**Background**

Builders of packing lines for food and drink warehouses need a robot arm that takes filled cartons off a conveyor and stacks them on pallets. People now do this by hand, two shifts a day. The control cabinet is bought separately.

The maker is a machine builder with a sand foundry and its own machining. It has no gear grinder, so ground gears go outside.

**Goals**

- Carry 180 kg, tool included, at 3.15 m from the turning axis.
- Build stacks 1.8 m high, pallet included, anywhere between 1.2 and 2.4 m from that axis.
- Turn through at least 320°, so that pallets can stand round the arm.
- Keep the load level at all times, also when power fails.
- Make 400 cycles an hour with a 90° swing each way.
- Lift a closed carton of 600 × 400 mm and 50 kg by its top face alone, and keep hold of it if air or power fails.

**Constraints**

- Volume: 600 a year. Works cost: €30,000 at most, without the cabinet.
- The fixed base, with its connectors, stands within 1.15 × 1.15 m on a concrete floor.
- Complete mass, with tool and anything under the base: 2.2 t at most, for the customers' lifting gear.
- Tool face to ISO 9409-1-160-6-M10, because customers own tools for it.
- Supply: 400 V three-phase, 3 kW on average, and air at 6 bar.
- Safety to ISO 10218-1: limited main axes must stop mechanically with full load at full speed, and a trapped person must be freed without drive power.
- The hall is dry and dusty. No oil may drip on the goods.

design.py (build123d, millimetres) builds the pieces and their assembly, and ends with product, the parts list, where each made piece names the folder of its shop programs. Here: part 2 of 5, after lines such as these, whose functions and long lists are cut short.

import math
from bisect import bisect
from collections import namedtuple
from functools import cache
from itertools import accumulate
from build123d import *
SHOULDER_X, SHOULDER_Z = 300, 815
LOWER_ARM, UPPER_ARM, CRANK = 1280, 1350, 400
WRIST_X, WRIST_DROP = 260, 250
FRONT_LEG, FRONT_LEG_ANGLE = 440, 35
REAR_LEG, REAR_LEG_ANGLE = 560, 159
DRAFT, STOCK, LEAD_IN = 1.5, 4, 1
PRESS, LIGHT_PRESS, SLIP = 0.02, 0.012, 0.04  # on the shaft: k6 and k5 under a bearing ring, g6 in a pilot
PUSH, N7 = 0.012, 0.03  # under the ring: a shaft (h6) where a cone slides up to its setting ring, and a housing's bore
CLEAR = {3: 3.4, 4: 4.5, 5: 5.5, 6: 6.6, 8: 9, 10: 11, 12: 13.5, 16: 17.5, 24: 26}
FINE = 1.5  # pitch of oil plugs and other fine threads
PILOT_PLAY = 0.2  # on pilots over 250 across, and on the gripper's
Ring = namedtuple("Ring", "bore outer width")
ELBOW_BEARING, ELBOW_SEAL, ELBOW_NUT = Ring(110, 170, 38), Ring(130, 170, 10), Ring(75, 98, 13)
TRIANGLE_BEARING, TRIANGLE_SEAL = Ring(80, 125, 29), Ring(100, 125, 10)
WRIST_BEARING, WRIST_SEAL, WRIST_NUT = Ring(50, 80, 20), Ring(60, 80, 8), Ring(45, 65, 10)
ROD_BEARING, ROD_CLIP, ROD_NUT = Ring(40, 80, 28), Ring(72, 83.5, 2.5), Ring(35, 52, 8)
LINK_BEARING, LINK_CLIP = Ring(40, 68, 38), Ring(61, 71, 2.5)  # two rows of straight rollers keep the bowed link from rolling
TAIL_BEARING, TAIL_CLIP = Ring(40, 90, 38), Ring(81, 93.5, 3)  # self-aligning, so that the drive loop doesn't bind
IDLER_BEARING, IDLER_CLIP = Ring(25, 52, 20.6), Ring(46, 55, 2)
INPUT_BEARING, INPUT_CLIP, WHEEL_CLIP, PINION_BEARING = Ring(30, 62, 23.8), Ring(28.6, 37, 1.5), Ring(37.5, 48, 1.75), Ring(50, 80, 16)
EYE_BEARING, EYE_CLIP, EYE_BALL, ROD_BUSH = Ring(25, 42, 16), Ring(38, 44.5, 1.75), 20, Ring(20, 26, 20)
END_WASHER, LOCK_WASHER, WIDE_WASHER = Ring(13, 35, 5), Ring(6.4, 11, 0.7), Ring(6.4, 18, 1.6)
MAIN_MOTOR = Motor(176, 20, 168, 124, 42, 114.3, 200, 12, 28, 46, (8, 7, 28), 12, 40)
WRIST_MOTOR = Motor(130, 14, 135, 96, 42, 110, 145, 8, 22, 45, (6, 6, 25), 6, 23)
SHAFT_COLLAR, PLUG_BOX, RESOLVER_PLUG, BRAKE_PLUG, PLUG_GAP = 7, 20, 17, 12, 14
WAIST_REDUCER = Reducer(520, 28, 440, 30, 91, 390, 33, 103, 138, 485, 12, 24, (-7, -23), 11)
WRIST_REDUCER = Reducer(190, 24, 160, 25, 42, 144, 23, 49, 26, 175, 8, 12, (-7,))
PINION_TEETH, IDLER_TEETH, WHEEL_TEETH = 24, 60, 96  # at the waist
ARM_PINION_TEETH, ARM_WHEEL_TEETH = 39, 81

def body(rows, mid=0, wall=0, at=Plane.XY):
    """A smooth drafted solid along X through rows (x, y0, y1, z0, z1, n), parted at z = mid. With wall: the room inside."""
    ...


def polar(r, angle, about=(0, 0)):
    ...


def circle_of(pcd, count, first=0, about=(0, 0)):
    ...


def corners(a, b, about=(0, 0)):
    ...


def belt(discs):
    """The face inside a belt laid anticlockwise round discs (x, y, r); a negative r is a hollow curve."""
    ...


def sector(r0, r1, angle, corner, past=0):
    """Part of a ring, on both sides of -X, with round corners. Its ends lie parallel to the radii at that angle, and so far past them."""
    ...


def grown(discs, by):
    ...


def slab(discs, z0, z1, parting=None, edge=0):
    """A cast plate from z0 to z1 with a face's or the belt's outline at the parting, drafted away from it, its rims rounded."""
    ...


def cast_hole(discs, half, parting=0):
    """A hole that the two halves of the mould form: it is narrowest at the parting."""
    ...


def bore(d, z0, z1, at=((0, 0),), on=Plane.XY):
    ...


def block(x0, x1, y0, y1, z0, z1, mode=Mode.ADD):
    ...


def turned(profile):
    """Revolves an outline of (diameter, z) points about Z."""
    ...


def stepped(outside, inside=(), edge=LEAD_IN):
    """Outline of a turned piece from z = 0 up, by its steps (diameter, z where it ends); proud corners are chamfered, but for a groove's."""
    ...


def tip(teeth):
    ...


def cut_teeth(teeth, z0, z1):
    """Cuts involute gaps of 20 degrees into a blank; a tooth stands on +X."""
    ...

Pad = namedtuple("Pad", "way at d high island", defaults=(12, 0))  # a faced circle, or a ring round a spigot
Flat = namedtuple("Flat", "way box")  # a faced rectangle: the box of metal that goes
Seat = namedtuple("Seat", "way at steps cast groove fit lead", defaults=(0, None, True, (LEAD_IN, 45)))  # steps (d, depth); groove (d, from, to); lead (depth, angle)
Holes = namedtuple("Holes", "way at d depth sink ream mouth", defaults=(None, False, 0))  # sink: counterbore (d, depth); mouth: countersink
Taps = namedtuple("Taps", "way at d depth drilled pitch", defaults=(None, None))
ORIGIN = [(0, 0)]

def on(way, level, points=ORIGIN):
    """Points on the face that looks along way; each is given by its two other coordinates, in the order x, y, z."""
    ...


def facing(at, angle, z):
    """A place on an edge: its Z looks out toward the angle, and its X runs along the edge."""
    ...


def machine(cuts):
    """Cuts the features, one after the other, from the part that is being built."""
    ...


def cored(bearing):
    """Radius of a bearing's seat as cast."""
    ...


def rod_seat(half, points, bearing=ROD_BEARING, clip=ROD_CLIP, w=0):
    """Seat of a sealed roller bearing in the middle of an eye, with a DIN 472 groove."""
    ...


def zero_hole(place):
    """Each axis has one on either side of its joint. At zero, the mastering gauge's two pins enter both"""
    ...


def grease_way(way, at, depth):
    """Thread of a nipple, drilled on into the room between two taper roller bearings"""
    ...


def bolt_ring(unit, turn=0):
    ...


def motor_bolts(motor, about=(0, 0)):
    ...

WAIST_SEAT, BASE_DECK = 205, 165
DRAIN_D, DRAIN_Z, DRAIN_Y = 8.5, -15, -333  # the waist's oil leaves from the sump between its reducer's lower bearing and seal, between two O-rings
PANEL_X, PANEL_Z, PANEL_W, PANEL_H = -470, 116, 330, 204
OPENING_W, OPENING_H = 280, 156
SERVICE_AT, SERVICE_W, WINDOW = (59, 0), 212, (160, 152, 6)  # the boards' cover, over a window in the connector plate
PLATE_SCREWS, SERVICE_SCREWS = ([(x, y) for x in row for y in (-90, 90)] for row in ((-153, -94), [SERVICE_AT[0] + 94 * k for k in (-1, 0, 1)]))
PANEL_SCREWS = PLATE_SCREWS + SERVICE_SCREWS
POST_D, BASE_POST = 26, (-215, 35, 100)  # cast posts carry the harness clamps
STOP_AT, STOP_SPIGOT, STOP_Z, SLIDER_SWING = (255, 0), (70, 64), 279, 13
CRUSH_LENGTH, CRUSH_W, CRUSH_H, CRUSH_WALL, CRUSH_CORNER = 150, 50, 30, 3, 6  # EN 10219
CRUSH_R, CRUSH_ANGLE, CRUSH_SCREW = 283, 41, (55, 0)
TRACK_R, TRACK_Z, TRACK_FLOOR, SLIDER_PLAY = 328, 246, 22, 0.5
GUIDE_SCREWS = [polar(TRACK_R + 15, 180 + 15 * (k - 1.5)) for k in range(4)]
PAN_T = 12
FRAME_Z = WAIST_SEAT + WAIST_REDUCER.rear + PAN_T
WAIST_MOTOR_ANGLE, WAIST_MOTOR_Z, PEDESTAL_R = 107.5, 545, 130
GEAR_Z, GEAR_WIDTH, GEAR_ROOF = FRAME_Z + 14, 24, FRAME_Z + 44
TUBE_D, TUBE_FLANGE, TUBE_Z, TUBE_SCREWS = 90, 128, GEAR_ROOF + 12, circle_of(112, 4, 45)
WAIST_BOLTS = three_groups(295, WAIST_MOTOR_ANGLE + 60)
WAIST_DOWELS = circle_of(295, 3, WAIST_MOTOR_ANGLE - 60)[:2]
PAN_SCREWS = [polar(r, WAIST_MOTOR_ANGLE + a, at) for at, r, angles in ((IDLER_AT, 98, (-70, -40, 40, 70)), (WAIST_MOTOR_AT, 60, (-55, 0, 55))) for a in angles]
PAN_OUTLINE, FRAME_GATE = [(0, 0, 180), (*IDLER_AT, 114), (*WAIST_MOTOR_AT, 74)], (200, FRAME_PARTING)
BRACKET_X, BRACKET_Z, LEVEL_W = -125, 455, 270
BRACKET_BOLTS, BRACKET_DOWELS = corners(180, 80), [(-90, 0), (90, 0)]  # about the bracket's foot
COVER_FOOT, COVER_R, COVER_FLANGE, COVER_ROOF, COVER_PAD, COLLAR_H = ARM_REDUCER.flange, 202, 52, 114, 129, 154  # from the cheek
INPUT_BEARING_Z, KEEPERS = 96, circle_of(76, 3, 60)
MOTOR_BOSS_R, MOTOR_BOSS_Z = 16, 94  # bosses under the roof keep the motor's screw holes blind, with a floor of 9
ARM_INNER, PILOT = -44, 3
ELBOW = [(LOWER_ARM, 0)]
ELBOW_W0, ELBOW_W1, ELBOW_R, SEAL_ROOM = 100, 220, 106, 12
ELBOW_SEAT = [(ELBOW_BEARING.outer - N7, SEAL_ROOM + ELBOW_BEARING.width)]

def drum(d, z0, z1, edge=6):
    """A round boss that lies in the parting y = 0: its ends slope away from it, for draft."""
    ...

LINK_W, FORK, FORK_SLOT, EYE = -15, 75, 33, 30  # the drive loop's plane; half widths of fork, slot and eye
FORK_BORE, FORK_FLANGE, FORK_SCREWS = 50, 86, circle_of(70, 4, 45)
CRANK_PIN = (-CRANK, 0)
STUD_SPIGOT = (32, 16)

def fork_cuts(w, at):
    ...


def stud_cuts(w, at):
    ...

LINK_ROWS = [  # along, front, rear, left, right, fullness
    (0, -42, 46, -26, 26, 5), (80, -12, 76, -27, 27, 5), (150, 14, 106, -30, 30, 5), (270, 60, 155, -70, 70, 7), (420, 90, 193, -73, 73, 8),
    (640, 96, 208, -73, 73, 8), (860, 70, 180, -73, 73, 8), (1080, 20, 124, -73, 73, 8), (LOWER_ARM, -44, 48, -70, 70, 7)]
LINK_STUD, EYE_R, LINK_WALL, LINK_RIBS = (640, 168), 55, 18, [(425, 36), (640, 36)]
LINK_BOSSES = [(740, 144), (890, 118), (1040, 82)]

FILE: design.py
PARALLEL_LINK_CUTS = {
    "right eye face": Pad(*on("+Z", EYE), 116, 6),
    "left eye face": Pad(*on("-Z", -EYE), 116, 6),
    "bearing seat": rod_seat(EYE, ORIGIN, LINK_BEARING, LINK_CLIP),
    **fork_cuts(0, ELBOW[0]), **stud_cuts(0, LINK_STUD),
}


@cache
def parallel_link_outside():
    with BuildPart() as link:
        add(body(LINK_ROWS))
        add(slab([(0, 0, EYE_R)], -EYE - 3, EYE + 3, 0, 5))
        add(slab([(LOWER_ARM, 0, EYE_R - 2)], -FORK - 3, FORK + 3, 0, 5))
        add(slab([(*LINK_STUD, 34)], -FORK - 3, FORK + 3, 0, 4))
        add([slab([(*at, 15)], -FORK - 3, 0, 0, 2) for at in LINK_BOSSES])
        cast_hole([(0, 0, cored(LINK_BEARING))], EYE + 4)
    return link.part


@cache
def parallel_link_core():
    rows = [(165, 14, 107, -33, 33), (280, 50, 148, -69, 69), *LINK_ROWS[4:8], (1190, -14, 84, -72, 72)]
    with BuildPart() as core:
        add(body([(x, front - 120, rear, left, right, 8) for x, front, rear, left, right, *_ in rows], wall=LINK_WALL))
        for (x, thick), row in zip(LINK_RIBS, LINK_ROWS[4:]):
            add(slab([(x, y, thick / 2) for y in (row[1] + 8 + thick / 2, row[2])], -FORK, FORK, 0), mode=Mode.SUBTRACT)
        add(slab([(1110, -110, 16), (1380, -110, 16), (1380, 130, 16), (1230, 130, 16), (1110, 40, 16)], -FORK_SLOT, FORK_SLOT, 0, 4))
    return core.part


def make_parallel_link():
    with BuildPart() as link:
        add(parallel_link_outside())
        add(parallel_link_core(), mode=Mode.SUBTRACT)
        machine(PARALLEL_LINK_CUTS)
    return link.part


# ---------------------------------------------------------------- upper arm
UPPER_ROWS = [  # along, bottom, top, left w, right w, fullness
    (-CRANK, -46, 48, -41, 11, 4), (-310, -64, 100, -43, 13, 4), (-225, -80, 146, -48, 16, 4), (-135, -98, 188, -104, 58, 4),
    (-40, -104, 208, -122, 70, 4.5), (60, -96, 208, -118, 70, 4.5), (200, -56, 188, -98, 70, 5), (450, -30, 152, -76, 70, 5),
    (800, -22, 124, -68, 68, 5), (1150, -24, 104, -62, 62, 5), (1270, -42, 94, -60, 60, 5), (UPPER_ARM, -52, 56, -58, 58, 5)]
UPPER_WALL, SHAFT_FACE, SHAFT_PILOT, SHAFT_BOLTS = 15, 75, 100, circle_of(164, 12, 15)
SHAFT_FLANGE, TAIL_R = 196, 61
NOSE, NOSE_W, NOSE_R = [(UPPER_ARM, 0)], 65, 62
NOSE_SEAT = [(WRIST_BEARING.outer - N7, 10 + WRIST_BEARING.width)]
HATCH_AT, HATCH_W, HATCH_R, HATCH_BORE = (-62, 32), -172, 112, 150
HATCH_SCREWS = circle_of(176, 6)
UPPER_BOSSES = [(410, 66, -86), (1160, 40, -70)]  # for the user's equipment
UPPER_CLAMP, UPPER_EARTH, UPPER_POSTS = (1085, 72, 60), (1200, 22, 58), [(165, 68, -15), (900, 30, 5)]
UPPER_ARM_CUTS = {
    "shaft face": Pad(*on("+Z", SHAFT_FACE), SHAFT_FLANGE + 14, 6),
    "shaft pilot": Seat(*on("+Z", SHAFT_FACE), [(SHAFT_PILOT, 14)], cast=84),
    "shaft bolts": Taps(*on("+Z", SHAFT_FACE, SHAFT_BOLTS), 12, 25),
    "right tail face": Pad(*on("+Z", LINK_W + EYE, [CRANK_PIN]), 2 * TAIL_R + 6, 6),
    "tail bearing": rod_seat(EYE, [CRANK_PIN], TAIL_BEARING, TAIL_CLIP, LINK_W),
    "right nose face": Pad(*on("+Z", NOSE_W, NOSE), 130, 6),
    "right nose seat": Seat(*on("+Z", NOSE_W, NOSE), [*NOSE_SEAT, (70, NOSE_W + 1)], 2 * cored(WRIST_BEARING)),
    "clamp seat": Pad("+Z", [UPPER_CLAMP], 26, 8),
    "clamp screw": Taps("+Z", [UPPER_CLAMP], 6, 16, 16),
    "earth seat": Pad("+Z", [UPPER_EARTH], 44, 8),
    "earth screw": Taps("+Z", [UPPER_EARTH], 6, 16, 16),
    "nipple": grease_way("+X", (UPPER_ARM + NOSE_R, 0, LINK_W), 30),
    "front post screw": Taps("+Z", UPPER_POSTS[1:], 6, 14),
    "rear post screw": Taps("-Z", UPPER_POSTS[:1], 6, 14),
    "left tail face": Pad(*on("-Z", LINK_W - EYE, [CRANK_PIN]), 2 * TAIL_R + 6, 6),
    "left nose face": Pad(*on("-Z", -NOSE_W, NOSE), 130, 6),
    "left nose seat": Seat(*on("-Z", -NOSE_W, NOSE), [*NOSE_SEAT, (70, NOSE_W + 1)], 2 * cored(WRIST_BEARING)),
    "hatch face": Pad(*on("-Z", HATCH_W, [HATCH_AT]), 2 * HATCH_R, 6, HATCH_BORE - 20),
    "hatch screws": Taps(*on("-Z", HATCH_W, [(HATCH_AT[0] + x, HATCH_AT[1] + y) for x, y in HATCH_SCREWS]), 6, 14),
}


@cache
def upper_arm_outside():
    with BuildPart() as arm:
        add(body(UPPER_ROWS, LINK_W))
        add(slab([(*CRANK_PIN, TAIL_R)], LINK_W - EYE - 3, LINK_W + EYE + 3, LINK_W, 5))
        add(slab([(UPPER_ARM, 0, NOSE_R)], -NOSE_W - 3, NOSE_W + 3, LINK_W, 6))
        add(slab([(0, 0, SHAFT_FLANGE / 2 + 8)], LINK_W, SHAFT_FACE + STOCK))
        add(slab([(*HATCH_AT, HATCH_R + 4)], HATCH_W - 3, LINK_W, LINK_W, 14))
        add([slab([(x, y, 20)], w, LINK_W, LINK_W, 3) for x, y, w in UPPER_BOSSES])
        cast_hole([(*CRANK_PIN, cored(TAIL_BEARING))], EYE + 4, LINK_W)
        cast_hole([(UPPER_ARM, 0, cored(WRIST_BEARING))], NOSE_W + 20, LINK_W)
    return arm.part


@cache
def upper_arm_core():
    with BuildPart() as core:
        add(body([(-305, -60, 96, -38, 10, 4), (-260, -68, 120, -36, 10, 4), (-215, -78, 146, -44, 14, 4), *UPPER_ROWS[3:11], (1305, -47, 79, -59, 59, 5)], LINK_W, UPPER_WALL))
        bore(112, -NOSE_W, NOSE_W, NOSE)
        add(slab([(0, 0, SHAFT_FLANGE / 2 + 2)], SHAFT_FACE - 38, SHAFT_FACE, SHAFT_FACE, 8), mode=Mode.SUBTRACT)
        add(slab([(0, 0, 46)], LINK_W, SHAFT_FACE + 50))
        add(slab([(*HATCH_AT, HATCH_BORE / 2 + 4)], HATCH_W - 50, LINK_W, LINK_W))
        add(slab([(105, 72, 56), (150, 62, 52)], -170, LINK_W, LINK_W))
        add(slab([(545, 68, 42), (640, 64, 40)], -130, 120, LINK_W))
        add(slab([(890, 46, 30), (1010, 42, 30)], LINK_W, 120))  # cable window
        extrude(Plane.XZ * Pos(0, 0, -150) * belt([(1215, LINK_W, 30), (1250, LINK_W, 30)]), 100, dir=(0, -1, 0))
        for (x, y, w), wall in zip(UPPER_POSTS, (SHAFT_FACE, -NOSE_W)):
            bore(POST_D, w, wall, [(x, y)])
    return core.part


def make_upper_arm():
    with BuildPart() as arm:
        add(upper_arm_outside())
        add(upper_arm_core(), mode=Mode.SUBTRACT)
        machine(UPPER_ARM_CUTS)
    return arm.part


# ---------------------------------------------------------------- levelling linkage
FRONT_APEX, REAR_APEX = polar(FRONT_LEG, FRONT_LEG_ANGLE), polar(REAR_LEG, REAR_LEG_ANGLE)
BOSS, BOSS_R, TRIANGLE_HUB, ROD_EYE, ROD_OFFSET = 25, 42, 46, 22, 60  # half widths; a rod's plane beside its lever's
LEVER_W = LEVEL_W - 2 * ROD_OFFSET


def pin_cuts(points):
    return {
        "right pin face": Pad(*on("+Z", BOSS, points), 2 * BOSS_R + 6, 6),
        "pin bore": Seat(*on("+Z", BOSS, points), [(ROD_BEARING.bore, 2 * BOSS + 0.5)], cast=32),
        "left pin face": Pad(*on("-Z", -BOSS, points), 2 * BOSS_R + 6, 6),
    }


def pin_boss(at):
    add(slab([(*at, BOSS_R)], -BOSS - 3, BOSS + 3, 0, 4))
    cast_hole([(*at, 16)], BOSS + 4)


def webbed(outline, pocket, half, web):
    """A cast plate with a rim: pockets on both sides leave a web."""
    add(slab(outline, -half, half, 0, 5))
    add([slab(pocket, web, half + 1, half + 1, 4), slab(pocket, -half - 1, -web, edge=4)], mode=Mode.SUBTRACT)


TRIANGLE_SEAT, TRIANGLE_R = [(TRIANGLE_BEARING.outer - N7, SEAL_ROOM + TRIANGLE_BEARING.width)], 90
TRIANGLE_CUTS = {
    "right hub face": Pad(*on("+Z", TRIANGLE_HUB), 186, 6),
    "right seat": Seat(*on("+Z", TRIANGLE_HUB), [*TRIANGLE_SEAT, (113, 54)], cast=100),
    "left hub face": Pad(*on("-Z", -TRIANGLE_HUB), 186, 6),
    "left seat": Seat(*on("-Z", -TRIANGLE_HUB), TRIANGLE_SEAT, cast=100),
    "nipple": grease_way("-Y", (0, -TRIANGLE_R, 0), 36),
    **pin_cuts([FRONT_APEX, REAR_APEX]),
}


@cache
def triangle_casting():
    outline = [(0, 0, 84), (*FRONT_APEX, 38), (-110, 1110, -900), (*REAR_APEX, 38)]
    with BuildPart() as link:
        webbed(outline, grown(outline, -20), 22, 8)
        pin_boss(FRONT_APEX)
        pin_boss(REAR_APEX)
        add(slab([(0, 0, TRIANGLE_R)], -TRIANGLE_HUB - 3, TRIANGLE_HUB + 3, 0, 6))
        cast_hole([(0, 0, 52)], TRIANGLE_HUB + 4)
        cast_hole([(105, 100, 26), (205, 165, 22), (60, 150, 22)], 12)
        cast_hole([(-135, 80, 26), (-90, 140, 22), (-290, 150, 22)], 12)
    return link.part


def make_triangle():
    with BuildPart() as link:
        add(triangle_casting())
        machine(TRIANGLE_CUTS)
    return link.part


def rod_cuts(length):
    eyes = [(0, 0), (length, 0)]
    return {
        "right eye faces": Pad(*on("+Z", ROD_EYE, eyes), 110, 6),
        "bearing seats": rod_seat(ROD_EYE, eyes),
        "left eye faces": Pad(*on("-Z", -ROD_EYE, eyes), 110, 6),
    }


def rod_casting(length, depth=27, eye=50, blend=120):
    neck = math.sqrt((eye + blend + 2) ** 2 - (depth + blend) ** 2)
    outline = [(0, 0, eye), (neck, -depth - blend, -blend), (length - neck, -depth - blend, -blend),
               (length, 0, eye), (length - neck, depth + blend, -blend), (neck, depth + blend, -blend)]
    with BuildPart() as bar:
        webbed(outline, [(85, 0, depth - 11), (length - 85, 0, depth - 11)], 19, 6)
        for x in (0, length):
            add(slab([(x, 0, eye + 2)], -ROD_EYE - 3, ROD_EYE + 3, 0, 4))
            cast_hole([(x, 0, cored(ROD_BEARING))], ROD_EYE + 4)
    return bar.part


def levelling_rod(length):
    with BuildPart() as bar:
        add(rod_casting(length))
        machine(rod_cuts(length))
    return bar.part


def make_lower_rod():
    return levelling_rod(LOWER_ARM)


def make_upper_rod():
    return levelling_rod(UPPER_ARM)


FOOT_X, FOOT_Y, BRACKET_FOOT = BRACKET_X - SHOULDER_X, BRACKET_Z - SHOULDER_Z, 28
BRACKET_CUTS = {
    **pin_cuts([REAR_APEX]),
    "foot": Flat("-Y", (FOOT_X - 115, FOOT_X + 115, FOOT_Y - 8, FOOT_Y, -60, 60)),
    "foot holes": Holes(*on("-Y", FOOT_Y, [(FOOT_X + x, z) for x, z in BRACKET_BOLTS]), CLEAR[16], BRACKET_FOOT + 6),
    "foot dowels": Holes(*on("-Y", FOOT_Y, [(FOOT_X + x, z) for x, z in BRACKET_DOWELS]), 10 + SLIP, 16, ream=True),
}
BOLT_SEATS = [[(FOOT_X + side * x, FOOT_Y + BRACKET_FOOT + 10) for x in (76, 124)] for side in (1, -1)]  # ways of a 20 mm cutter


@cache
def bracket_casting():
    outline = [(FOOT_X - 30, FOOT_Y + 38, 32), (FOOT_X + 30, FOOT_Y + 38, 32), (*REAR_APEX, 38)]
    with BuildPart() as bracket:
        webbed(outline, grown(outline, -18), 22, 8)
        pin_boss(REAR_APEX)
        add(slab([(x, y, 8) for x, y in corners(204, BRACKET_FOOT - 8, (FOOT_X, FOOT_Y + BRACKET_FOOT / 2 - 1))], -56, 56, 0, 4))
    return bracket.part


def make_bracket():
    with BuildPart() as bracket:
        add(bracket_casting())
        machine(BRACKET_CUTS)
        for way in BOLT_SEATS:
            extrude(belt([(*at, 10) for at in way]), 60, both=True, mode=Mode.SUBTRACT)
    return bracket.part


# ---------------------------------------------------------------- wrist
WRIST_TOP, WRIST_BOTTOM, WRIST_D, EAR_W, EAR_SLOT, LEVER_FACE = -40, -130, 246, 112, 70, 122
AXIS_4 = (WRIST_X, 0)
SWIVEL_SCREWS = circle_of(212, 6)
LEVER_BOLTS, LEVER_DOWELS = [(125, -66), (125, -104), (275, -66), (275, -104)], [(160, -85), (240, -85)]
WRIST_SCREWS = circle_of(80, 4, 45)


def round_4(points):
    return [(WRIST_X + x, z) for x, z in points]


WRIST_CUTS = {
    "lever face": Pad(*on("+Z", LEVER_FACE, [(x, -85) for x in (140, 200, 260)]), 110, 7),
    "right ear face": Pad(*on("+Z", EAR_W), 100, 6),
    "right ear bore": Seat(*on("+Z", EAR_W), [(WRIST_SEAL.bore, EAR_W - EAR_SLOT + 2)]),
    "lever bolts": Taps(*on("+Z", LEVER_FACE, LEVER_BOLTS), 12, 22),
    "lever dowels": Holes(*on("+Z", LEVER_FACE, LEVER_DOWELS), 10, 16, ream=True),
    "left ear face": Pad(*on("-Z", -EAR_W), 100, 6),
    "left ear bore": Seat(*on("-Z", -EAR_W), [(WRIST_SEAL.bore, EAR_W - EAR_SLOT + 2)]),
    "shaft screws": Taps(*on("-Z", -EAR_W, WRIST_SCREWS), 6, 15),
    "underside": Pad(*on("-Y", WRIST_BOTTOM, [AXIS_4]), WRIST_D + 6, 8, 80),
    "reducer bore": Seat(*on("-Y", WRIST_BOTTOM, [AXIS_4]), [(WRIST_REDUCER.spigot, 32)], cast=144),
    "reducer bolts": Taps(*on("-Y", WRIST_BOTTOM, round_4(bolt_ring(WRIST_REDUCER))), 8, 19),
    "swivel screws": Taps(*on("-Y", WRIST_BOTTOM, round_4(SWIVEL_SCREWS)), 6, 15),
    "motor face": Pad(*on("+Y", WRIST_TOP, [AXIS_4]), WRIST_D + 6, 8, 80),
    "motor spigot": Seat(*on("+Y", WRIST_TOP, [AXIS_4]), [(WRIST_MOTOR.spigot, 8)], cast=96),
    "motor screws": Taps(*on("+Y", WRIST_TOP, motor_bolts(WRIST_MOTOR, AXIS_4)), 8, 19),
    "oil plug seat": Pad(*on("+X", WRIST_X + 120, [(-75, 0)]), 26, 6),
    "oil plug": Taps(*on("+X", WRIST_X + 120, [(-75, 0)]), 16, 15, 74, FINE),
    "zero hole": zero_hole(facing((WRIST_X + WRIST_D / 2, -102), 0, 0)),
}
STANDING = Pos(WRIST_X, 0) * Rot(-90, 0, 0)  # Z up along axis 4


@cache
def wrist_outside():
    side = [(0, 0, 62), (75, -92, 34), (282, -104, 22), (282, -66, 22), (135, 26, -70)]
    with BuildPart() as wrist:
        add(STANDING * drum(WRIST_D, WRIST_BOTTOM - 2, WRIST_TOP + 2, 9))
        add(slab(side, -EAR_W - 3, EAR_W + 3, 0, 8))
        add(slab([(x, y, 16) for x, y in corners(164, 44, (200, -85))], 0, LEVER_FACE + 3))
        add(slab([(200, -85, 29)], LEVER_FACE - 12, LEVER_FACE + 4, LEVER_FACE + 4, 4), mode=Mode.SUBTRACT)
    return wrist.part


def wrist_cores():
    with BuildPart() as fork:
        add(STANDING * slab([(x, y, 10) for x, y in corners(150, 164, (-105, 4))], WRIST_BOTTOM - 30, WRIST_TOP - 22, edge=6))
        add(STANDING * Cylinder(WRIST_D / 2 + 1, 400, mode=Mode.PRIVATE), mode=Mode.SUBTRACT)
        add(slab([(-110, -180, 20), (50, -180, 20), (150, 60, 20), (100, 130, 20), (-110, 130, 20)], -EAR_SLOT, EAR_SLOT, 0, 6))
    with BuildPart() as oil_room:
        add([drum(150, WRIST_BOTTOM - 45, WRIST_BOTTOM + 10, 3), drum(102, WRIST_TOP - 10, WRIST_TOP + 45, 3)])
        turned([(0, WRIST_BOTTOM - 30), (148, WRIST_BOTTOM - 30), (148, WRIST_BOTTOM + 26), (176, WRIST_BOTTOM + 30), (180, WRIST_TOP - 34), (168, WRIST_TOP - 27),
                (100, WRIST_TOP - 27), (100, WRIST_TOP + 30), (0, WRIST_TOP + 30)])
    return [fork.part, STANDING * oil_room.part]


def make_wrist_housing():
    with BuildPart() as wrist:
        add(wrist_outside())
        add(wrist_cores(), mode=Mode.SUBTRACT)
        machine(WRIST_CUTS)
    return wrist.part


LEVER_HALF, LEVER_CLAMP = 17, (135, 2, 15)
PLUG_Y = WRIST_TOP + WRIST_MOTOR.length - 25
LEVER_CUTS = {
    **pin_cuts([FRONT_APEX]),
    "bolt holes": Holes(*on("+Z", LEVER_HALF, LEVER_BOLTS), CLEAR[12], 48, (20, LEVER_HALF + LEVER_W - LEVER_FACE - 32)),
    "clamp seat": Pad("+Z", [LEVER_CLAMP], 26, 6),
    "clamp screw": Taps("+Z", [LEVER_CLAMP], 6, 14),
    "foot": Flat("-Z", (85, 325, -135, -30, LEVER_FACE - LEVER_W - 6, LEVER_FACE - LEVER_W)),
    "dowels": Holes(*on("-Z", LEVER_FACE - LEVER_W, LEVER_DOWELS), 10 + SLIP, 16, ream=True),
}


@cache
def wrist_lever_casting():
    with BuildPart() as lever:
        webbed([(122, -102, 24), (290, -102, 24), (*FRONT_APEX, 40), (215, 105, 40), (122, 0, 24)], [(200, 10, 16), (296, 0, 16), (338, 195, 20), (232, 100, 16)], LEVER_HALF, 9)
        pin_boss(FRONT_APEX)
        add(slab([(x, y, 18) for x, y in corners(160, 40, (200, -85))], LEVER_FACE - LEVER_W - 3, 0, 0))
        for x, y, r in ((332, 180, 17), (312, 132, 15)):
            cast_hole([(x, y, r)], 22)
        cast_hole([(WRIST_X + x, PLUG_Y, 22) for x in (-30, 30)], 22)  # for the motor's plugs
    return lever.part


def make_wrist_lever():
    with BuildPart() as lever:
        add(wrist_lever_casting())
        machine(LEVER_CUTS)
    return lever.part


# ---------------------------------------------------------------- shafts, pins and spacers
def lathe_part(profile, cuts=None):
    with BuildPart() as part:
        turned(profile)
        machine(cuts or {})
    return part.part


def nut_end(nut, z):
    """Relief and thread for a locknut that stands at z."""
    return [(nut.bore - 3, z), (nut.bore, z + nut.width + 2)]


def dished(d, steps):
    """A solid pin with a round recess in its head."""
    return stepped(steps, [(d, DISH), (0, steps[-1][1])])


def flange_screws(points):
    return {"flange screws": Holes(*on("-Z", 0, points), CLEAR[6], FLANGE_T, (11, FLANGE_SINK))}


RELIEF, FLANGE_T, FLANGE_SINK, DISH = 4, 10, 6.5, 6
SHAFT_W = SHAFT_FACE - 12
ELBOW_SPACER = LEVEL_W - TRIANGLE_HUB - ELBOW_W1 + 2 * SEAL_ROOM
ELBOW_NUT_W = LEVEL_W + TRIANGLE_HUB - SEAL_ROOM + ELBOW_SPACER
SHAFT_BORE, SHAFT_LENGTH = 46, ELBOW_NUT_W - SHAFT_W + ELBOW_NUT.width + 2
SHAFT_SHOULDER, SHAFT_FILLET = ELBOW_W0 + SEAL_ROOM - SHAFT_W, 2


def cone_seats(bearing, z0, z1):
    """The first cone of a pair is tight for its own width only; the second slides up to the setting ring, whose ground length gives the preload."""
    return [(bearing.bore + LIGHT_PRESS, z0 + bearing.width), (bearing.bore - 1, z0 + bearing.width + RELIEF), (bearing.bore - PUSH, z1)]


# With the arms at 160 degrees and 12250 N m on axis 3 the link pulls 89 kN: 215 kN on the first bearing (390 static), 90 MPa in the shaft.
ELBOW_SHAFT = stepped([(SHAFT_PILOT - SLIP, 12), (SHAFT_FLANGE, 34), (ELBOW_SEAL.bore, SHAFT_SHOULDER),
                       *cone_seats(ELBOW_BEARING, SHAFT_SHOULDER, ELBOW_W1 - SEAL_ROOM - 2 - SHAFT_W),
                       *cone_seats(TRIANGLE_BEARING, LEVEL_W - TRIANGLE_HUB + SEAL_ROOM - SHAFT_W, ELBOW_NUT_W - RELIEF - SHAFT_W), *nut_end(ELBOW_NUT, ELBOW_NUT_W - SHAFT_W)],
                      [(SHAFT_BORE, SHAFT_LENGTH)])
ELBOW_SHAFT_CUTS = {"flange bolts": Holes(*on("+Z", 34, SHAFT_BOLTS), CLEAR[12], 22, (20, 13))}


def make_elbow_shaft():
    with BuildPart() as shaft:
        turned(ELBOW_SHAFT)
        fillet(shaft.edges().filter_by(GeomType.CIRCLE).filter_by_position(Axis.Z, SHAFT_SHOULDER - 0.1, SHAFT_SHOULDER + 0.1).sort_by(SortBy.RADIUS)[0], SHAFT_FILLET)
        machine(ELBOW_SHAFT_CUTS)
    return shaft.part


def sleeve(outer, bearing, length):
    return stepped([(outer, length)], [(bearing.bore + 0.1, length)], 0.5)


ELBOW_COLLAR = stepped([(ELBOW_SEAL.bore, ELBOW_SPACER / 2), (TRIANGLE_SEAL.bore, ELBOW_SPACER)], [(TRIANGLE_BEARING.bore + 0.1, ELBOW_SPACER)])
ELBOW_SPACER_RING = sleeve(TRIANGLE_SEAL.bore, TRIANGLE_BEARING, ELBOW_SPACER)
ELBOW_SETTING_RING = sleeve(124, ELBOW_BEARING, ELBOW_W1 - ELBOW_W0 - 2 * ELBOW_SEAT[0][1])
TRIANGLE_SETTING_RING = sleeve(92, TRIANGLE_BEARING, 2 * (TRIANGLE_HUB - TRIANGLE_SEAT[0][1]))
WRIST_SETTING_RING = sleeve(58, WRIST_BEARING, 2 * (NOSE_W - NOSE_SEAT[0][1]))
NOSE_INNER = NOSE_W - NOSE_SEAT[0][1] + WRIST_BEARING.width
WRIST_SHOULDER = FLANGE_T + EAR_W - NOSE_INNER
WRIST_SHAFT = dished(48, [(96, FLANGE_T), (WRIST_SEAL.bore - SLIP, WRIST_SHOULDER),
                          *cone_seats(WRIST_BEARING, WRIST_SHOULDER, FLANGE_T + 2 * EAR_W + 2 - RELIEF), *nut_end(WRIST_NUT, FLANGE_T + 2 * EAR_W + 2)])
WRIST_SHAFT_CUTS = flange_screws(WRIST_SCREWS)
WRIST_SLEEVE = sleeve(WRIST_SEAL.bore - SLIP, WRIST_BEARING, EAR_W + 2 - NOSE_INNER)
FORK_PIN = dished(40, [(FORK_FLANGE, FLANGE_T), (FORK_BORE - SLIP, FLANGE_T + FORK - LINK_BEARING.width / 2),
                       (LINK_BEARING.bore + PRESS, FLANGE_T + 2 * FORK + 2 - RELIEF), *nut_end(ROD_NUT, FLANGE_T + 2 * FORK + 2)])
FORK_PIN_CUTS = flange_screws(FORK_SCREWS)
FORK_SLEEVE = sleeve(FORK_BORE - SLIP, LINK_BEARING, FORK + 2 - LINK_BEARING.width / 2)
ROD_PIN_HEAD = ROD_EYE + 9  # from the cap's face to the middle of the eye
ROD_PIN = stepped([(84, 6), (50, ROD_PIN_HEAD - ROD_BEARING.width / 2), (ROD_BEARING.bore + PRESS, ROD_PIN_HEAD + ROD_OFFSET + BOSS - RELIEF),
                   *nut_end(ROD_NUT, ROD_PIN_HEAD + ROD_OFFSET + BOSS)])
ROD_SPACER = sleeve(50, ROD_BEARING, ROD_OFFSET - BOSS - ROD_BEARING.width / 2)


def make_elbow_collar():
    return lathe_part(ELBOW_COLLAR)


def make_elbow_setting_ring():
    return lathe_part(ELBOW_SETTING_RING)


def make_triangle_setting_ring():
    return lathe_part(TRIANGLE_SETTING_RING)


def make_wrist_setting_ring():
    return lathe_part(WRIST_SETTING_RING)


def make_elbow_spacer():
    return lathe_part(ELBOW_SPACER_RING)


def make_wrist_shaft():
    return lathe_part(WRIST_SHAFT, WRIST_SHAFT_CUTS)


def make_wrist_sleeve():
    return lathe_part(WRIST_SLEEVE)


def make_fork_pin():
    return lathe_part(FORK_PIN, FORK_PIN_CUTS)


def make_fork_sleeve():
    return lathe_part(FORK_SLEEVE)


def make_rod_pin():
    return lathe_part(ROD_PIN)


def make_rod_spacer():
    return lathe_part(ROD_SPACER)


HATCH = [(0, 0), (196, 0), (196, 8), (192, FLANGE_T), (150, FLANGE_T), (92, 20), (86, 38), (80, 41), (0, 41)]
HATCH_CUTS = {"screw holes": Holes(*on("+Z", FLANGE_T, HATCH_SCREWS), CLEAR[6], FLANGE_T, (11, FLANGE_SINK))}


def make_elbow_cap():
    return lathe_part(HATCH, HATCH_CUTS)


STOP_LENGTH, STOP_SINK, STOP_SLEEVE = FRAME_Z - STOP_Z + STOP_SPIGOT[1], 13, Ring(42, 62, 25)
STOP_PIN = stepped([(STOP_SLEEVE.bore - SLIP, STOP_SLEEVE.width), (STOP_SPIGOT[0] - SLIP, STOP_LENGTH)], [(20, STOP_SINK), (CLEAR[12], STOP_LENGTH)], 0.5)
SLIDER_DOG, SLIDER_H, SLIDER_STOCK, GUIDE_T = (62, 36), 54, 3, 6
# Two holes at the nose start the first fold; a third lets the screw in.
CRUSH_TUBE_CUTS = {
    "fold starter": Holes(*on("+Z", CRUSH_H, [(-CRUSH_SCREW[0], 0)]), 20, CRUSH_H),
    "way in": Holes(*on("+Z", CRUSH_H, [CRUSH_SCREW]), 12, 2 * CRUSH_WALL),
    "screw hole": Holes(*on("-Z", 0, [CRUSH_SCREW]), CLEAR[6], 2 * CRUSH_WALL),
}


def make_stop_pin():
    return lathe_part(STOP_PIN)


def slider_outlines(stock=0):
    """Of the shoe, and of the dog on it that the pin pushes."""
    shoe = sector((WAIST_REDUCER.spigot + SLIDER_PLAY) / 2 - stock, TRACK_R - SLIDER_PLAY / 2 + stock, CRUSH_ANGLE - SLIDER_SWING, 4 + stock, stock - CRUSH_LENGTH / 2)
    return shoe, belt([(*at, 3 + stock) for at in corners(SLIDER_DOG[0] - 6, SLIDER_DOG[1] - 6, (-STOP_AT[0], 0))])


def stop_slider_casting():
    with BuildPart() as slider:
        for outline, top in zip(slider_outlines(SLIDER_STOCK), (CRUSH_H, SLIDER_H)):
            add(slab(outline, -SLIDER_STOCK, top + SLIDER_STOCK))
        fillet(slider.faces().filter_by(Axis.Z).sort_by(Axis.Z)[1].inner_wires()[0].edges(), 3)
    return slider.part


def make_stop_slider():
    with BuildPart() as slider:
        for outline, top in zip(slider_outlines(), (CRUSH_H, SLIDER_H)):
            extrude(outline, top, dir=(0, 0, 1))
    return slider.part


def make_crush_tube():
    with BuildPart() as tube:
        with BuildSketch(Plane.YZ):
            with Locations((0, CRUSH_H / 2)):
                RectangleRounded(CRUSH_W, CRUSH_H, CRUSH_CORNER)
                RectangleRounded(CRUSH_W - 2 * CRUSH_WALL, CRUSH_H - 2 * CRUSH_WALL, CRUSH_CORNER - CRUSH_WALL, mode=Mode.SUBTRACT)
        extrude(amount=CRUSH_LENGTH / 2, both=True)
        machine(CRUSH_TUBE_CUTS)
    return tube.part


def slider_guide_outline():
    with BuildSketch() as outline:
        add(sector(STOP_AT[0] + STOP_SLEEVE.outer / 2 + 6, TRACK_R + 28, 25, 6))
        with Locations(*GUIDE_SCREWS):
            Circle(CLEAR[6] / 2, mode=Mode.SUBTRACT)
    return outline.sketch


def make_slider_guide():
    """Keeps the greased slider down in its track."""
    with BuildPart() as guide:
        extrude(slider_guide_outline(), GUIDE_T)
    return guide.part


# ---------------------------------------------------------------- gears and the waist's gear chamber
# The meshes run at 24 and 10 m/s, so the hardened gears go out to a gear grinder, who takes 0.1 off each flank: ISO 1328 grade 5.
PINION_LENGTH = MAIN_MOTOR.shaft_length + 1 - SHAFT_COLLAR
PINION_WIDTH, KEYWAY = GEAR_WIDTH + 2, 17.3  # DIN 6885, from the axis
SPUR_Z = MOTOR_BOSS_Z - 3 - GEAR_WIDTH  # the shoulder's teeth run under the cover's bosses
PINION_HEIGHT = COVER_PAD - SHAFT_COLLAR - SPUR_Z + 1
PINION_SINK = PINION_HEIGHT - PINION_LENGTH  # for the end screw and its washer
PINION = stepped([(tip(ARM_PINION_TEETH), PINION_WIDTH), (48, PINION_HEIGHT)], [(END_WASHER.outer + 3, PINION_SINK), (MAIN_MOTOR.shaft, PINION_HEIGHT)])

def make_shoulder_pinion():
    with BuildPart() as pinion:
        turned(PINION)
        cut_teeth(ARM_PINION_TEETH, 0, PINION_WIDTH)
        block(0, KEYWAY, -MAIN_MOTOR.key[0] / 2, MAIN_MOTOR.key[0] / 2, PINION_SINK, PINION_HEIGHT, Mode.SUBTRACT)
    return pinion.part


# The wheel is keyed on the reducer's input gear, and dished round the bearing that carries both in the gear cover.
WHEEL_Z, WHEEL_BORE, WHEEL_HUB, WHEEL_KEY, WHEEL_KEYWAY = 46, 40, 40, (12, 8, 36), 23.8
WHEEL_RIM = SPUR_Z - WHEEL_Z
WHEEL = stepped([(56, WHEEL_RIM), (tip(ARM_WHEEL_TEETH), WHEEL_RIM + GEAR_WIDTH)], [(WHEEL_BORE, WHEEL_HUB), (170, WHEEL_RIM + GEAR_WIDTH)])
WHEEL_CUTS = {"holes for the keeper screws": Holes(*on("+Z", WHEEL_HUB, KEEPERS), 19, WHEEL_HUB - WHEEL_RIM)}


def make_shoulder_wheel():
    with BuildPart() as wheel:
        turned(WHEEL)
        cut_teeth(ARM_WHEEL_TEETH, WHEEL_RIM, WHEEL_RIM + GEAR_WIDTH)
        block(0, WHEEL_KEYWAY, -WHEEL_KEY[0] / 2, WHEEL_KEY[0] / 2, 0, WHEEL_HUB, Mode.SUBTRACT)
        machine(WHEEL_CUTS)
    return wheel.part


WAIST_PINION_Z, PINION_BEARING_Z, PINION_SCREW_Z = GEAR_Z - 1, 40, 25
WAIST_PINION_LENGTH = WAIST_MOTOR_Z - SHAFT_COLLAR - WAIST_PINION_Z
SOCKET_Z = WAIST_PINION_LENGTH - PINION_LENGTH - 1  # floor of the motor shaft's socket; the keyway runs out in a groove above it
WAIST_PINION = stepped([(tip(PINION_TEETH), PINION_WIDTH), (53.5, PINION_BEARING_Z), (PINION_BEARING.bore + PRESS, PINION_BEARING_Z + 18), (48, WAIST_PINION_LENGTH)],
                       [(20, PINION_SCREW_Z), (0, SOCKET_Z), (MAIN_MOTOR.shaft, SOCKET_Z + 1), (36, SOCKET_Z + 1 + RELIEF), (MAIN_MOTOR.shaft, WAIST_PINION_LENGTH)], 0.5)


def make_waist_pinion():
    with BuildPart() as pinion:
        turned(WAIST_PINION)
        cut_teeth(PINION_TEETH, 0, PINION_WIDTH)
        bore(CLEAR[12], 0, WAIST_PINION_LENGTH)
        block(0, KEYWAY, -MAIN_MOTOR.key[0] / 2, MAIN_MOTOR.key[0] / 2, SOCKET_Z + 2, WAIST_PINION_LENGTH, Mode.SUBTRACT)
    return pinion.part


IDLER_HUB = 2  # below the teeth
IDLER_SEAT = IDLER_HUB + GEAR_WIDTH - IDLER_BEARING.width
IDLER = stepped([(72, IDLER_HUB), (tip(IDLER_TEETH), IDLER_HUB + GEAR_WIDTH), (72, IDLER_HUB + GEAR_WIDTH + 3)],
                [(IDLER_BEARING.outer - PRESS, IDLER_SEAT - IDLER_CLIP.width - 0.1), (IDLER_CLIP.outer, IDLER_SEAT),
                 (IDLER_BEARING.outer - PRESS, IDLER_HUB + GEAR_WIDTH), (46, IDLER_HUB + GEAR_WIDTH + 3)], 0.5)


def make_idler():
    with BuildPart() as idler:
        turned(IDLER)
        cut_teeth(IDLER_TEETH, IDLER_HUB, IDLER_HUB + GEAR_WIDTH)
    return idler.part


def stud(collar, neck, journal):
    """A hollow journal that one screw clamps, with its bearing, into a bored seat."""
    z = STUD_SPIGOT[1] - 1
    return stepped([(STUD_SPIGOT[0] - SLIP, z), (collar[0], z + collar[1]), (31, z + neck), (25 + LIGHT_PRESS, z + neck + journal)], [(CLEAR[12], z + neck + journal)], 0.5)


IDLER_NECK, BALANCER_W = GEAR_ROOF - GEAR_Z - GEAR_WIDTH, 130
IDLER_PIN = stud((38, 4), IDLER_NECK, 20)
BALANCER_STUD = stud((46, 39), BALANCER_W - FORK - EYE_BALL / 2, EYE_BALL - 0.5)


def make_idler_pin():
    return lathe_part(IDLER_PIN)


def make_balancer_stud():
    return lathe_part(BALANCER_STUD)


TUBE_FOOT, TUBE_BORE = WAIST_SEAT - WAIST_REDUCER.output - 6, 76
TUBE_RINGS, TUBE_LENGTH = (16, TUBE_Z - TUBE_FOOT + 10), TUBE_Z - TUBE_FOOT + 24
CABLE_TUBE = stepped([(TUBE_D, TUBE_RINGS[0] - 2), (85.4, TUBE_RINGS[0] + 2), (TUBE_D, TUBE_Z - TUBE_FOOT - 8), (TUBE_FLANGE, TUBE_Z - TUBE_FOOT),
                      (TUBE_D - 0.15, TUBE_RINGS[1] - 2), (85.4, TUBE_RINGS[1] + 2), (TUBE_D - 0.15, TUBE_LENGTH)], [(TUBE_BORE, TUBE_LENGTH)])
CABLE_TUBE_CUTS = {"screw holes": Holes(*on("+Z", TUBE_Z - TUBE_FOOT, TUBE_SCREWS), CLEAR[6], 8)}


def make_cable_tube():
    return lathe_part(CABLE_TUBE, CABLE_TUBE_CUTS)


GEAR_PAN_CUTS = {"screw holes": Holes(*on("-Z", -1, PAN_SCREWS), CLEAR[6], PAN_T + 2)}


def gear_pan_outline():
    with BuildSketch() as outline:
        add(belt(PAN_OUTLINE))
        Circle(128, mode=Mode.SUBTRACT)
        with Locations(*WAIST_BOLTS, *WAIST_DOWELS):
            Circle(CLEAR[16] / 2, mode=Mode.SUBTRACT)
    return outline.sketch


def make_gear_pan():
    """Closes the waist's gear chamber; both faces are ground, and take liquid gasket."""
    with BuildPart() as pan:
        extrude(gear_pan_outline(), PAN_T)
        machine(GEAR_PAN_CUTS)
    return pan.part


# ---------------------------------------------------------------- balancers: the rod is drawn out against a coil spring
EYE_SHANK, EYE_HALF, CYLINDER_D, CYLINDER_BORE, CYLINDER_THREAD, CYLINDER_LENGTH = 58, 13, 84, 76, 78, 427
SCREW_END, ROD_END, EYE_THREAD, PULL_ROD, PISTON_T = 18, 20, 24, 401, 20
# 21 N/mm, 1.1 to 4.0 kN: 220 to 800 MPa over the whole stroke, 250 to 610 in a pallet cycle.
# The wire is SiCr, shot-peened and preset, and the closed ends are ground
SPRING_WIRE, SPRING_D, SPRING_COILS, SPRING_FREE = 10, 74, 18, 420
SPRING_GUIDE = stepped([(32, 6), (52, 204), (32, 210)], [(ROD_BUSH.bore + 0.5, 210)])  # rides on the rod, and keeps the greased spring straight
EYE_RIM = EYE_HALF - EYE_BEARING.width / 2
BALANCER_EYE_CUTS = {
    "outer face": Flat("+Z", (-32, 66, -32, 32, EYE_HALF, EYE_HALF + 3)),
    "inner face": Flat("-Z", (-32, 66, -32, 32, -EYE_HALF - 3, -EYE_HALF)),
    "end face": Flat("+X", (EYE_SHANK, EYE_SHANK + 6, -25, 25, -20, 20)),
    "bearing seat": Seat(*on("+Z", EYE_HALF), [(EYE_BEARING.outer - N7, EYE_RIM + EYE_BEARING.width), (38, 2 * EYE_HALF + 1)], 32, (EYE_CLIP.outer, EYE_RIM - EYE_CLIP.width - 0.1, EYE_RIM)),
    "thread": Taps(*on("+X", EYE_SHANK), 16, EYE_THREAD),
}
BALANCER_HEAD = stepped([(16, ROD_END - RELIEF), (13, ROD_END), (CYLINDER_D, ROD_END + FLANGE_T),
                         (CYLINDER_THREAD - 2.5, ROD_END + FLANGE_T + RELIEF), (CYLINDER_THREAD, ROD_END + FLANGE_T + SCREW_END)])
BALANCER_TUBE = stepped([(CYLINDER_D, CYLINDER_LENGTH)],
                        [(CYLINDER_THREAD, SCREW_END), (CYLINDER_THREAD + 0.6, SCREW_END + RELIEF), (CYLINDER_BORE, CYLINDER_LENGTH - SCREW_END - RELIEF),
                         (CYLINDER_THREAD + 0.6, CYLINDER_LENGTH - SCREW_END), (CYLINDER_THREAD, CYLINDER_LENGTH)], 0.5)
BALANCER_LID = stepped([(CYLINDER_THREAD, SCREW_END - RELIEF), (CYLINDER_THREAD - 2.5, SCREW_END), (CYLINDER_D, SCREW_END + 8)],
                       [(22, SCREW_END + 8 - ROD_BUSH.width), (ROD_BUSH.outer, SCREW_END + 8)])
BALANCER_LID_CUTS = {"spanner holes and vents": Holes(*on("+Z", SCREW_END + 8, circle_of(40, 2)), 5, SCREW_END + 8)}
BALANCER_PISTON = stepped([(CYLINDER_BORE - 0.4, PISTON_T)], [(16, PISTON_T)], 0.5)
BALANCER_PISTON_CUTS = {"spanner holes and vents": Holes(*on("+Z", PISTON_T, circle_of(40, 2)), 5, PISTON_T)}
# The boot is a bellows of rubbered cloth, from the tube to a collar that the lower eye clamps on the rod. It opens by the stroke, 133, and breathes through a filter in the collar.
BOOT_LENGTH, BOOT_CUFF, BOOT_FOLDS, BOOT_D, BOOT_WALL, BOOT_BAND = 240, 14.5, 20, 104, 0.6, Ring(84.6, 85.8, 12)
COLLAR_WEB, COLLAR_BEAD, BAND_Z = 6, (CYLINDER_D + 2.5, 1.2), 2  # the band draws the cuff in between two beads
BOOT_COLLAR = stepped([COLLAR_BEAD, (CYLINDER_D, BOOT_CUFF), (COLLAR_BEAD[0], BOOT_CUFF + 2)], [(16.1, COLLAR_WEB), (72, BOOT_CUFF + 2)], 0.3)
BOOT_COLLAR_CUTS = {"breather": Taps(*on("+Z", COLLAR_WEB, [(-25, 0)]), 10, COLLAR_WEB, COLLAR_WEB, 1)}
BALANCER_ROD = stepped([(16, ROD_END - RELIEF), (13, ROD_END), (ROD_BUSH.bore - 0.06, ROD_END + PULL_ROD - COLLAR_WEB), (16, ROD_END + PULL_ROD),
                        (13, ROD_END + PULL_ROD + RELIEF), (16, 2 * ROD_END + PULL_ROD)], edge=0.5)


def balancer_eye_casting():
    with BuildPart() as eye:
        add(slab([(0, 0, 30), (EYE_SHANK - 2, -14, 5), (EYE_SHANK - 2, 14, 5)], -EYE_HALF - 2, EYE_HALF + 2, 0))
        cast_hole([(0, 0, 16)], EYE_HALF + 3)
    return eye.part


def make_balancer_eye():
    with BuildPart() as eye:
        add(balancer_eye_casting())
        machine(BALANCER_EYE_CUTS)
    return eye.part


def make_balancer_head():
    return lathe_part(BALANCER_HEAD)


def make_balancer_tube():
    return lathe_part(BALANCER_TUBE)


def make_balancer_lid():
    return lathe_part(BALANCER_LID, BALANCER_LID_CUTS)


def make_balancer_piston():
    return lathe_part(BALANCER_PISTON, BALANCER_PISTON_CUTS)


def make_balancer_rod():
    return lathe_part(BALANCER_ROD)


def make_boot_collar():
    return lathe_part(BOOT_COLLAR, BOOT_COLLAR_CUTS)


def make_spring_guide():
    return lathe_part(SPRING_GUIDE)


def make_balancer_spring():
    return ring(Ring(SPRING_D - 2 * SPRING_WIRE, SPRING_D, SPRING_FITTED))


# ---------------------------------------------------------------- tool flange, vacuum swivel and gripper; Z points down
HUB_D, HUB_Z, SWIVEL_D, SWIVEL_H, SWIVEL_SINK, EJECTOR_FACE = 160, WRIST_REDUCER.rear - PILOT, 232, 86, 18, 110
FLANGE_D, FLANGE_H, HUB_H = 212, WRIST_DROP + WRIST_BOTTOM - HUB_Z, SWIVEL_H + 2 - HUB_Z
HUB_NOSE, HUB_LEAD = 153, 7  # a polished cone of 27 degrees opens the lips
SWIVEL_SEAL, FLANGE_DRAIN, FLANGE_DOWEL = Ring(HUB_D, 180, 10), [(0, -62)], [(-45, 0)]
SEAL_BACKS = (HUB_Z + HUB_LEAD + 1 + SWIVEL_SEAL.width, SWIVEL_H - SWIVEL_SEAL.width)  # the lips face the air, and run on the ground and hard-chromed hub
PORT_Z = sum(SEAL_BACKS) / 2
EJECTOR_SCREWS = [(-26, PORT_Z + 4), (26, PORT_Z + 4)]
SWIVEL_RING = stepped([(SWIVEL_D, SWIVEL_H)], [(WRIST_REDUCER.outer, HUB_Z), (SWIVEL_SEAL.outer, SEAL_BACKS[0]), (HUB_D + 8, SEAL_BACKS[1]), (SWIVEL_SEAL.outer, SWIVEL_H)])
SWIVEL_RING_CUTS = {
    "screw holes": Holes(*on("+Z", SWIVEL_H, SWIVEL_SCREWS), CLEAR[6], SWIVEL_H, (11, SWIVEL_SINK)),
    "ejector face": Flat("+Y", (-45, 45, EJECTOR_FACE, SWIVEL_D / 2, -3, SWIVEL_H + 3)),
    "vacuum port": Holes(*on("+Y", EJECTOR_FACE, [(0, PORT_Z)]), 8.5, 32),
    "ejector screws": Taps(*on("+Y", EJECTOR_FACE, EJECTOR_SCREWS), 5, 12),
}
# The tool face is ISO 9409-1-160-6-M10.
TOOL_PILOT, TOOL_SCREWS, TOOL_DOWEL, FLANGE_BOLTS = 100, circle_of(160, 6), [polar(80, 30)], circle_of(124, 8, 22.5)
TOOL_FLANGE = [(HUB_NOSE, 0), (HUB_D, HUB_LEAD),
               *stepped([(HUB_D, HUB_H), (FLANGE_D, FLANGE_H)], [(WRIST_REDUCER.carrier, PILOT), (0, 12), (20, FLANGE_H - 8), (TOOL_PILOT, FLANGE_H)])[2:]]
TOOL_FLANGE_CUTS = {
    "carrier bolts": Holes(*on("+Z", FLANGE_H, FLANGE_BOLTS), CLEAR[10], FLANGE_H - PILOT, (18, 28)),
    "tool screws": Taps(*on("+Z", FLANGE_H, TOOL_SCREWS), 10, 19),
    "tool dowel": Holes(*on("+Z", FLANGE_H, TOOL_DOWEL), 10, 12, ream=True),
    "vacuum passage": Holes(*on("+Y", HUB_D / 2, [(0, PORT_Z - HUB_Z)]), 8.5, 74, mouth=11),
    "carrier dowel": Holes(*on("-Z", PILOT, FLANGE_DOWEL), 10, 15, ream=True),
    "drain plug": Taps(*on("-Y", -FLANGE_D / 2, [(0, FLANGE_H - 16)]), 16, 14, pitch=FINE),
    "drain way": Holes(*on("-Y", -FLANGE_D / 2, [(0, FLANGE_H - 16)]), DRAIN_D, FLANGE_D / 2 + FLANGE_DRAIN[0][1]),  # leaves a wall of 8 to the pilot's recess
    "drain": Holes(*on("-Z", PILOT, FLANGE_DRAIN), DRAIN_D, FLANGE_H - 11 - PILOT),
    "zero hole": zero_hole(facing((FLANGE_D / 2, 0), 0, FLANGE_H - 16)),
}
# The adapter stays on the flange. The gripper comes off it whole, by four screws between its beams; an O-ring on each spigot seals the vacuum
ADAPTER_H, ADAPTER_PILOT, TOOL_SINK, GRIPPER_SINK = 50, 7, 11, 16
ADAPTER_FACE, GRIPPER_PILOT, GRIPPER_SCREWS = ADAPTER_PILOT + ADAPTER_H, (130, 12), corners(170, 52)
PILOT_RING_Z, GRIPPER_RING_Z, ADAPTER_END = 3.5, ADAPTER_FACE + 7, ADAPTER_FACE + GRIPPER_PILOT[1]
ADAPTER = stepped([(TOOL_PILOT - SLIP, PILOT_RING_Z - 1.4), (96.9, PILOT_RING_Z + 1.4), (TOOL_PILOT - SLIP, ADAPTER_PILOT), (208, ADAPTER_FACE),
                   (GRIPPER_PILOT[0] - PILOT_PLAY, GRIPPER_RING_Z - 2), (125.4, GRIPPER_RING_Z + 2), (GRIPPER_PILOT[0] - PILOT_PLAY, ADAPTER_END)], [(20, ADAPTER_END)])
ADAPTER_CUTS = {
    "tool screws": Holes(*on("+Z", ADAPTER_FACE, TOOL_SCREWS), CLEAR[10], ADAPTER_H, (18, TOOL_SINK)),
    "gripper screws": Taps(*on("+Z", ADAPTER_FACE, GRIPPER_SCREWS), 12, 25),
    "dowel": Holes(*on("+Z", ADAPTER_FACE, TOOL_DOWEL), 10 + SLIP, ADAPTER_H, ream=True),
}


def make_swivel_ring():
    return lathe_part(SWIVEL_RING, SWIVEL_RING_CUTS)


def make_tool_flange():
    return lathe_part(TOOL_FLANGE, TOOL_FLANGE_CUTS)


def make_gripper_adapter():
    return lathe_part(ADAPTER, ADAPTER_CUTS)


GRIPPER, BEAM, BEAM_Y, FOAM_T = (576, 330, 40), (624, 130, 48), 105, 20
BEAM_SCREWS, BEAM_INLET, CHAMBER = corners(420, 90), -47, (520, 42, 40)
GRIPPER_PLATE_CUTS = {
    "gripper screws": Holes(*on("+Z", GRIPPER[2], GRIPPER_SCREWS), CLEAR[12], GRIPPER[2], (20, GRIPPER_SINK)),
    "pilot": Seat(*on("-Z", 0), [(GRIPPER_PILOT[0], GRIPPER_PILOT[1] + 6)], lead=(3, 30)),
    "vacuum holes": Holes(*on("+Z", GRIPPER[2], [(0, s * (BEAM_Y + BEAM_INLET)) for s in (1, -1)]), 12, GRIPPER[2]),
    "beam screws": Holes(*on("-Z", 0, [(x, y + s * BEAM_Y) for s in (1, -1) for x, y in BEAM_SCREWS]), CLEAR[8], GRIPPER[2], (15, 10)),
    "dowel": Holes(*on("-Z", 0, TOOL_DOWEL), 10 + SLIP, 12, ream=True),
}
# Each of the 52 pockets of 14 cm2 has a valve that shuts if it is left open. At -0.7 bar all hold 5.2 kN, and the 33 on this carton 3.3 kN:
# 2.5 times a load of 135 kg, or 60 kg at the fastest swing. If air or power fails, the ejector's non-return valve keeps the vacuum.
# To let go, its blow-off valve feeds air in behind that valve: the 1.7 l that the beams lack, in 0.3 s.
SUCKERS, FOAM_SQUEEZE = [(40 * k, y) for y in (-27, 27) for k in range(-6, 7)], 5
BEAM_CUTS = {
    "screws": Taps(*on("-Z", 0, BEAM_SCREWS), 8, 18),
    "flow valves": Taps(*on("+Z", BEAM[2], [(x, y / 2) for x, y in SUCKERS]), 5, BEAM[2] - CHAMBER[2], BEAM[2] - CHAMBER[2]),
}


def make_gripper_plate():
    with BuildPart() as plate:
        with BuildSketch():
            RectangleRounded(*GRIPPER[:2], 5)
        extrude(amount=GRIPPER[2])
        machine(GRIPPER_PLATE_CUTS)
    return plate.part


def make_gripper_beam():
    """Its vacuum chamber is closed by the gripper plate, on liquid gasket."""
    with BuildPart() as beam:
        with BuildSketch():
            RectangleRounded(*BEAM[:2], 5)
        extrude(amount=BEAM[2])
        with BuildSketch():
            RectangleRounded(*CHAMBER[:2], 12)
        extrude(amount=CHAMBER[2], mode=Mode.SUBTRACT)
        with BuildSketch():
            with Locations((0, BEAM_INLET / 2)):
                SlotCenterToCenter(-BEAM_INLET, 12, rotation=90)
        extrude(amount=10, mode=Mode.SUBTRACT)
        machine(BEAM_CUTS)
    return beam.part


def make_foam_pad():
    with BuildPart() as pad:
        with BuildSketch():
            RectangleRounded(*BEAM[:2], 5)
            with Locations(*SUCKERS):
                RectangleRounded(32, 46, 6, mode=Mode.SUBTRACT)
        extrude(amount=FOAM_T)
    return pad.part


CARTON, CARTON_AT = (515, 395, 276), (-74, 60)


def make_carton():
    with BuildPart() as carton:
        Box(*CARTON, align=(Align.CENTER, Align.CENTER, Align.MIN))
    return carton.part


# ---------------------------------------------------------------- connector plate and boards
GASKET_T, GASKET_GAP, PANEL_T, STANDOFF, BOARD_T = 2, 1.6, 4, 16, 1.6
SMB, SMB_AT, BRAKE_BOARD, BRAKE_AT = (150, 84), (59, 30), (120, 50), (74, -46)
CELL_AT = (-39, 18)
CELL_RIVETS = corners(46.7, 12, CELL_AT)[1::2]  # of the AA holder
BUTTON_Y, BUTTON_HOLE = 13, 12
BUTTONS = [(x, BUTTON_Y) for x in (-36, -12, 12, 36)]
GUARD, GUARD_AT, GUARD_SCREWS = (98, 36, 4), (BRAKE_AT[0], BRAKE_AT[1] + BUTTON_Y), corners(48, 22)[::2]
FINGER_HOLE = 16  # the release buttons lie sunk behind the guard, where a finger reaches them and a boot doesn't
POWER_AT, SIGNAL_AT, USER_AT, AIR_AT, EARTH_AT = (-96, 42), (-3, -46), (-78, -20), (-114, -20), (-96, -58)
POWER_SCREWS = corners(83, 32)  # Han 10 B bulkhead housing


def board_holes(size, about=(0, 0)):
    return corners(size[0] - 12, size[1] - 12, about)


STANDOFFS = [*board_holes(SMB, SMB_AT), *board_holes(BRAKE_BOARD, BRAKE_AT)]
PANEL_CUTS = {
    "connector screws": Taps(*on("+Z", PANEL_T, [(POWER_AT[0] + x, POWER_AT[1] + y) for x, y in POWER_SCREWS]), 4, PANEL_T, PANEL_T),
    "earth screw": Taps(*on("+Z", PANEL_T, [EARTH_AT]), 6, PANEL_T, PANEL_T),
}
SERVICE_CUTS = {"guard screws": Taps(*on("+Z", PANEL_T, [(GUARD_AT[0] + x, GUARD_AT[1] + y) for x, y in GUARD_SCREWS]), 4, PANEL_T, PANEL_T)}


def panel_outline():
    with BuildSketch() as outline:
        RectangleRounded(PANEL_W, PANEL_H, 10)
        for d, points in ((CLEAR[6], PANEL_SCREWS), (16.3, [USER_AT, AIR_AT])):
            with Locations(*points):
                Circle(d / 2, mode=Mode.SUBTRACT)
        with Locations(POWER_AT):
            RectangleRounded(64, 35, 2, mode=Mode.SUBTRACT)
        with Locations(SERVICE_AT):
            RectangleRounded(*WINDOW, mode=Mode.SUBTRACT)
    return outline.sketch


def make_connector_plate():
    with BuildPart() as plate:
        extrude(panel_outline(), PANEL_T)
        machine(PANEL_CUTS)
    return plate.part


def service_outline():
    with BuildSketch() as outline:
        with Locations(SERVICE_AT):
            RectangleRounded(SERVICE_W, PANEL_H, 10)
        buttons = [(BRAKE_AT[0] + x, BRAKE_AT[1] + y) for x, y in BUTTONS]
        for d, points in ((CLEAR[6], SERVICE_SCREWS), (CLEAR[4], STANDOFFS), (BUTTON_HOLE, buttons), (25.3, [SIGNAL_AT])):
            with Locations(*points):
                Circle(d / 2, mode=Mode.SUBTRACT)
    return outline.sketch


def make_service_cover():
    """Carries both boards, the cell and the signal connector."""
    with BuildPart() as cover:
        extrude(service_outline(), PANEL_T)
        machine(SERVICE_CUTS)
    return cover.part


def frame_gasket(at, wide, opening, screws):
    with BuildPart() as gasket:
        with BuildSketch():
            with Locations(at):
                RectangleRounded(wide, PANEL_H, 10)
                RectangleRounded(*opening, mode=Mode.SUBTRACT)
            with Locations(*screws):
                Circle(CLEAR[6] / 2, mode=Mode.SUBTRACT)
        extrude(amount=GASKET_T)
    return gasket.part


def make_plate_gasket():
    return frame_gasket((0, 0), PANEL_W, (OPENING_W, OPENING_H, 14), PANEL_SCREWS)


def make_service_gasket():
    return frame_gasket(SERVICE_AT, SERVICE_W, WINDOW, SERVICE_SCREWS)


def guard_outline():
    with BuildSketch() as outline:
        RectangleRounded(*GUARD[:2], 6)
        for d, points in ((CLEAR[4], GUARD_SCREWS), (FINGER_HOLE, [(x, 0) for x, _ in BUTTONS])):
            with Locations(*points):
                Circle(d / 2, mode=Mode.SUBTRACT)
    return outline.sketch
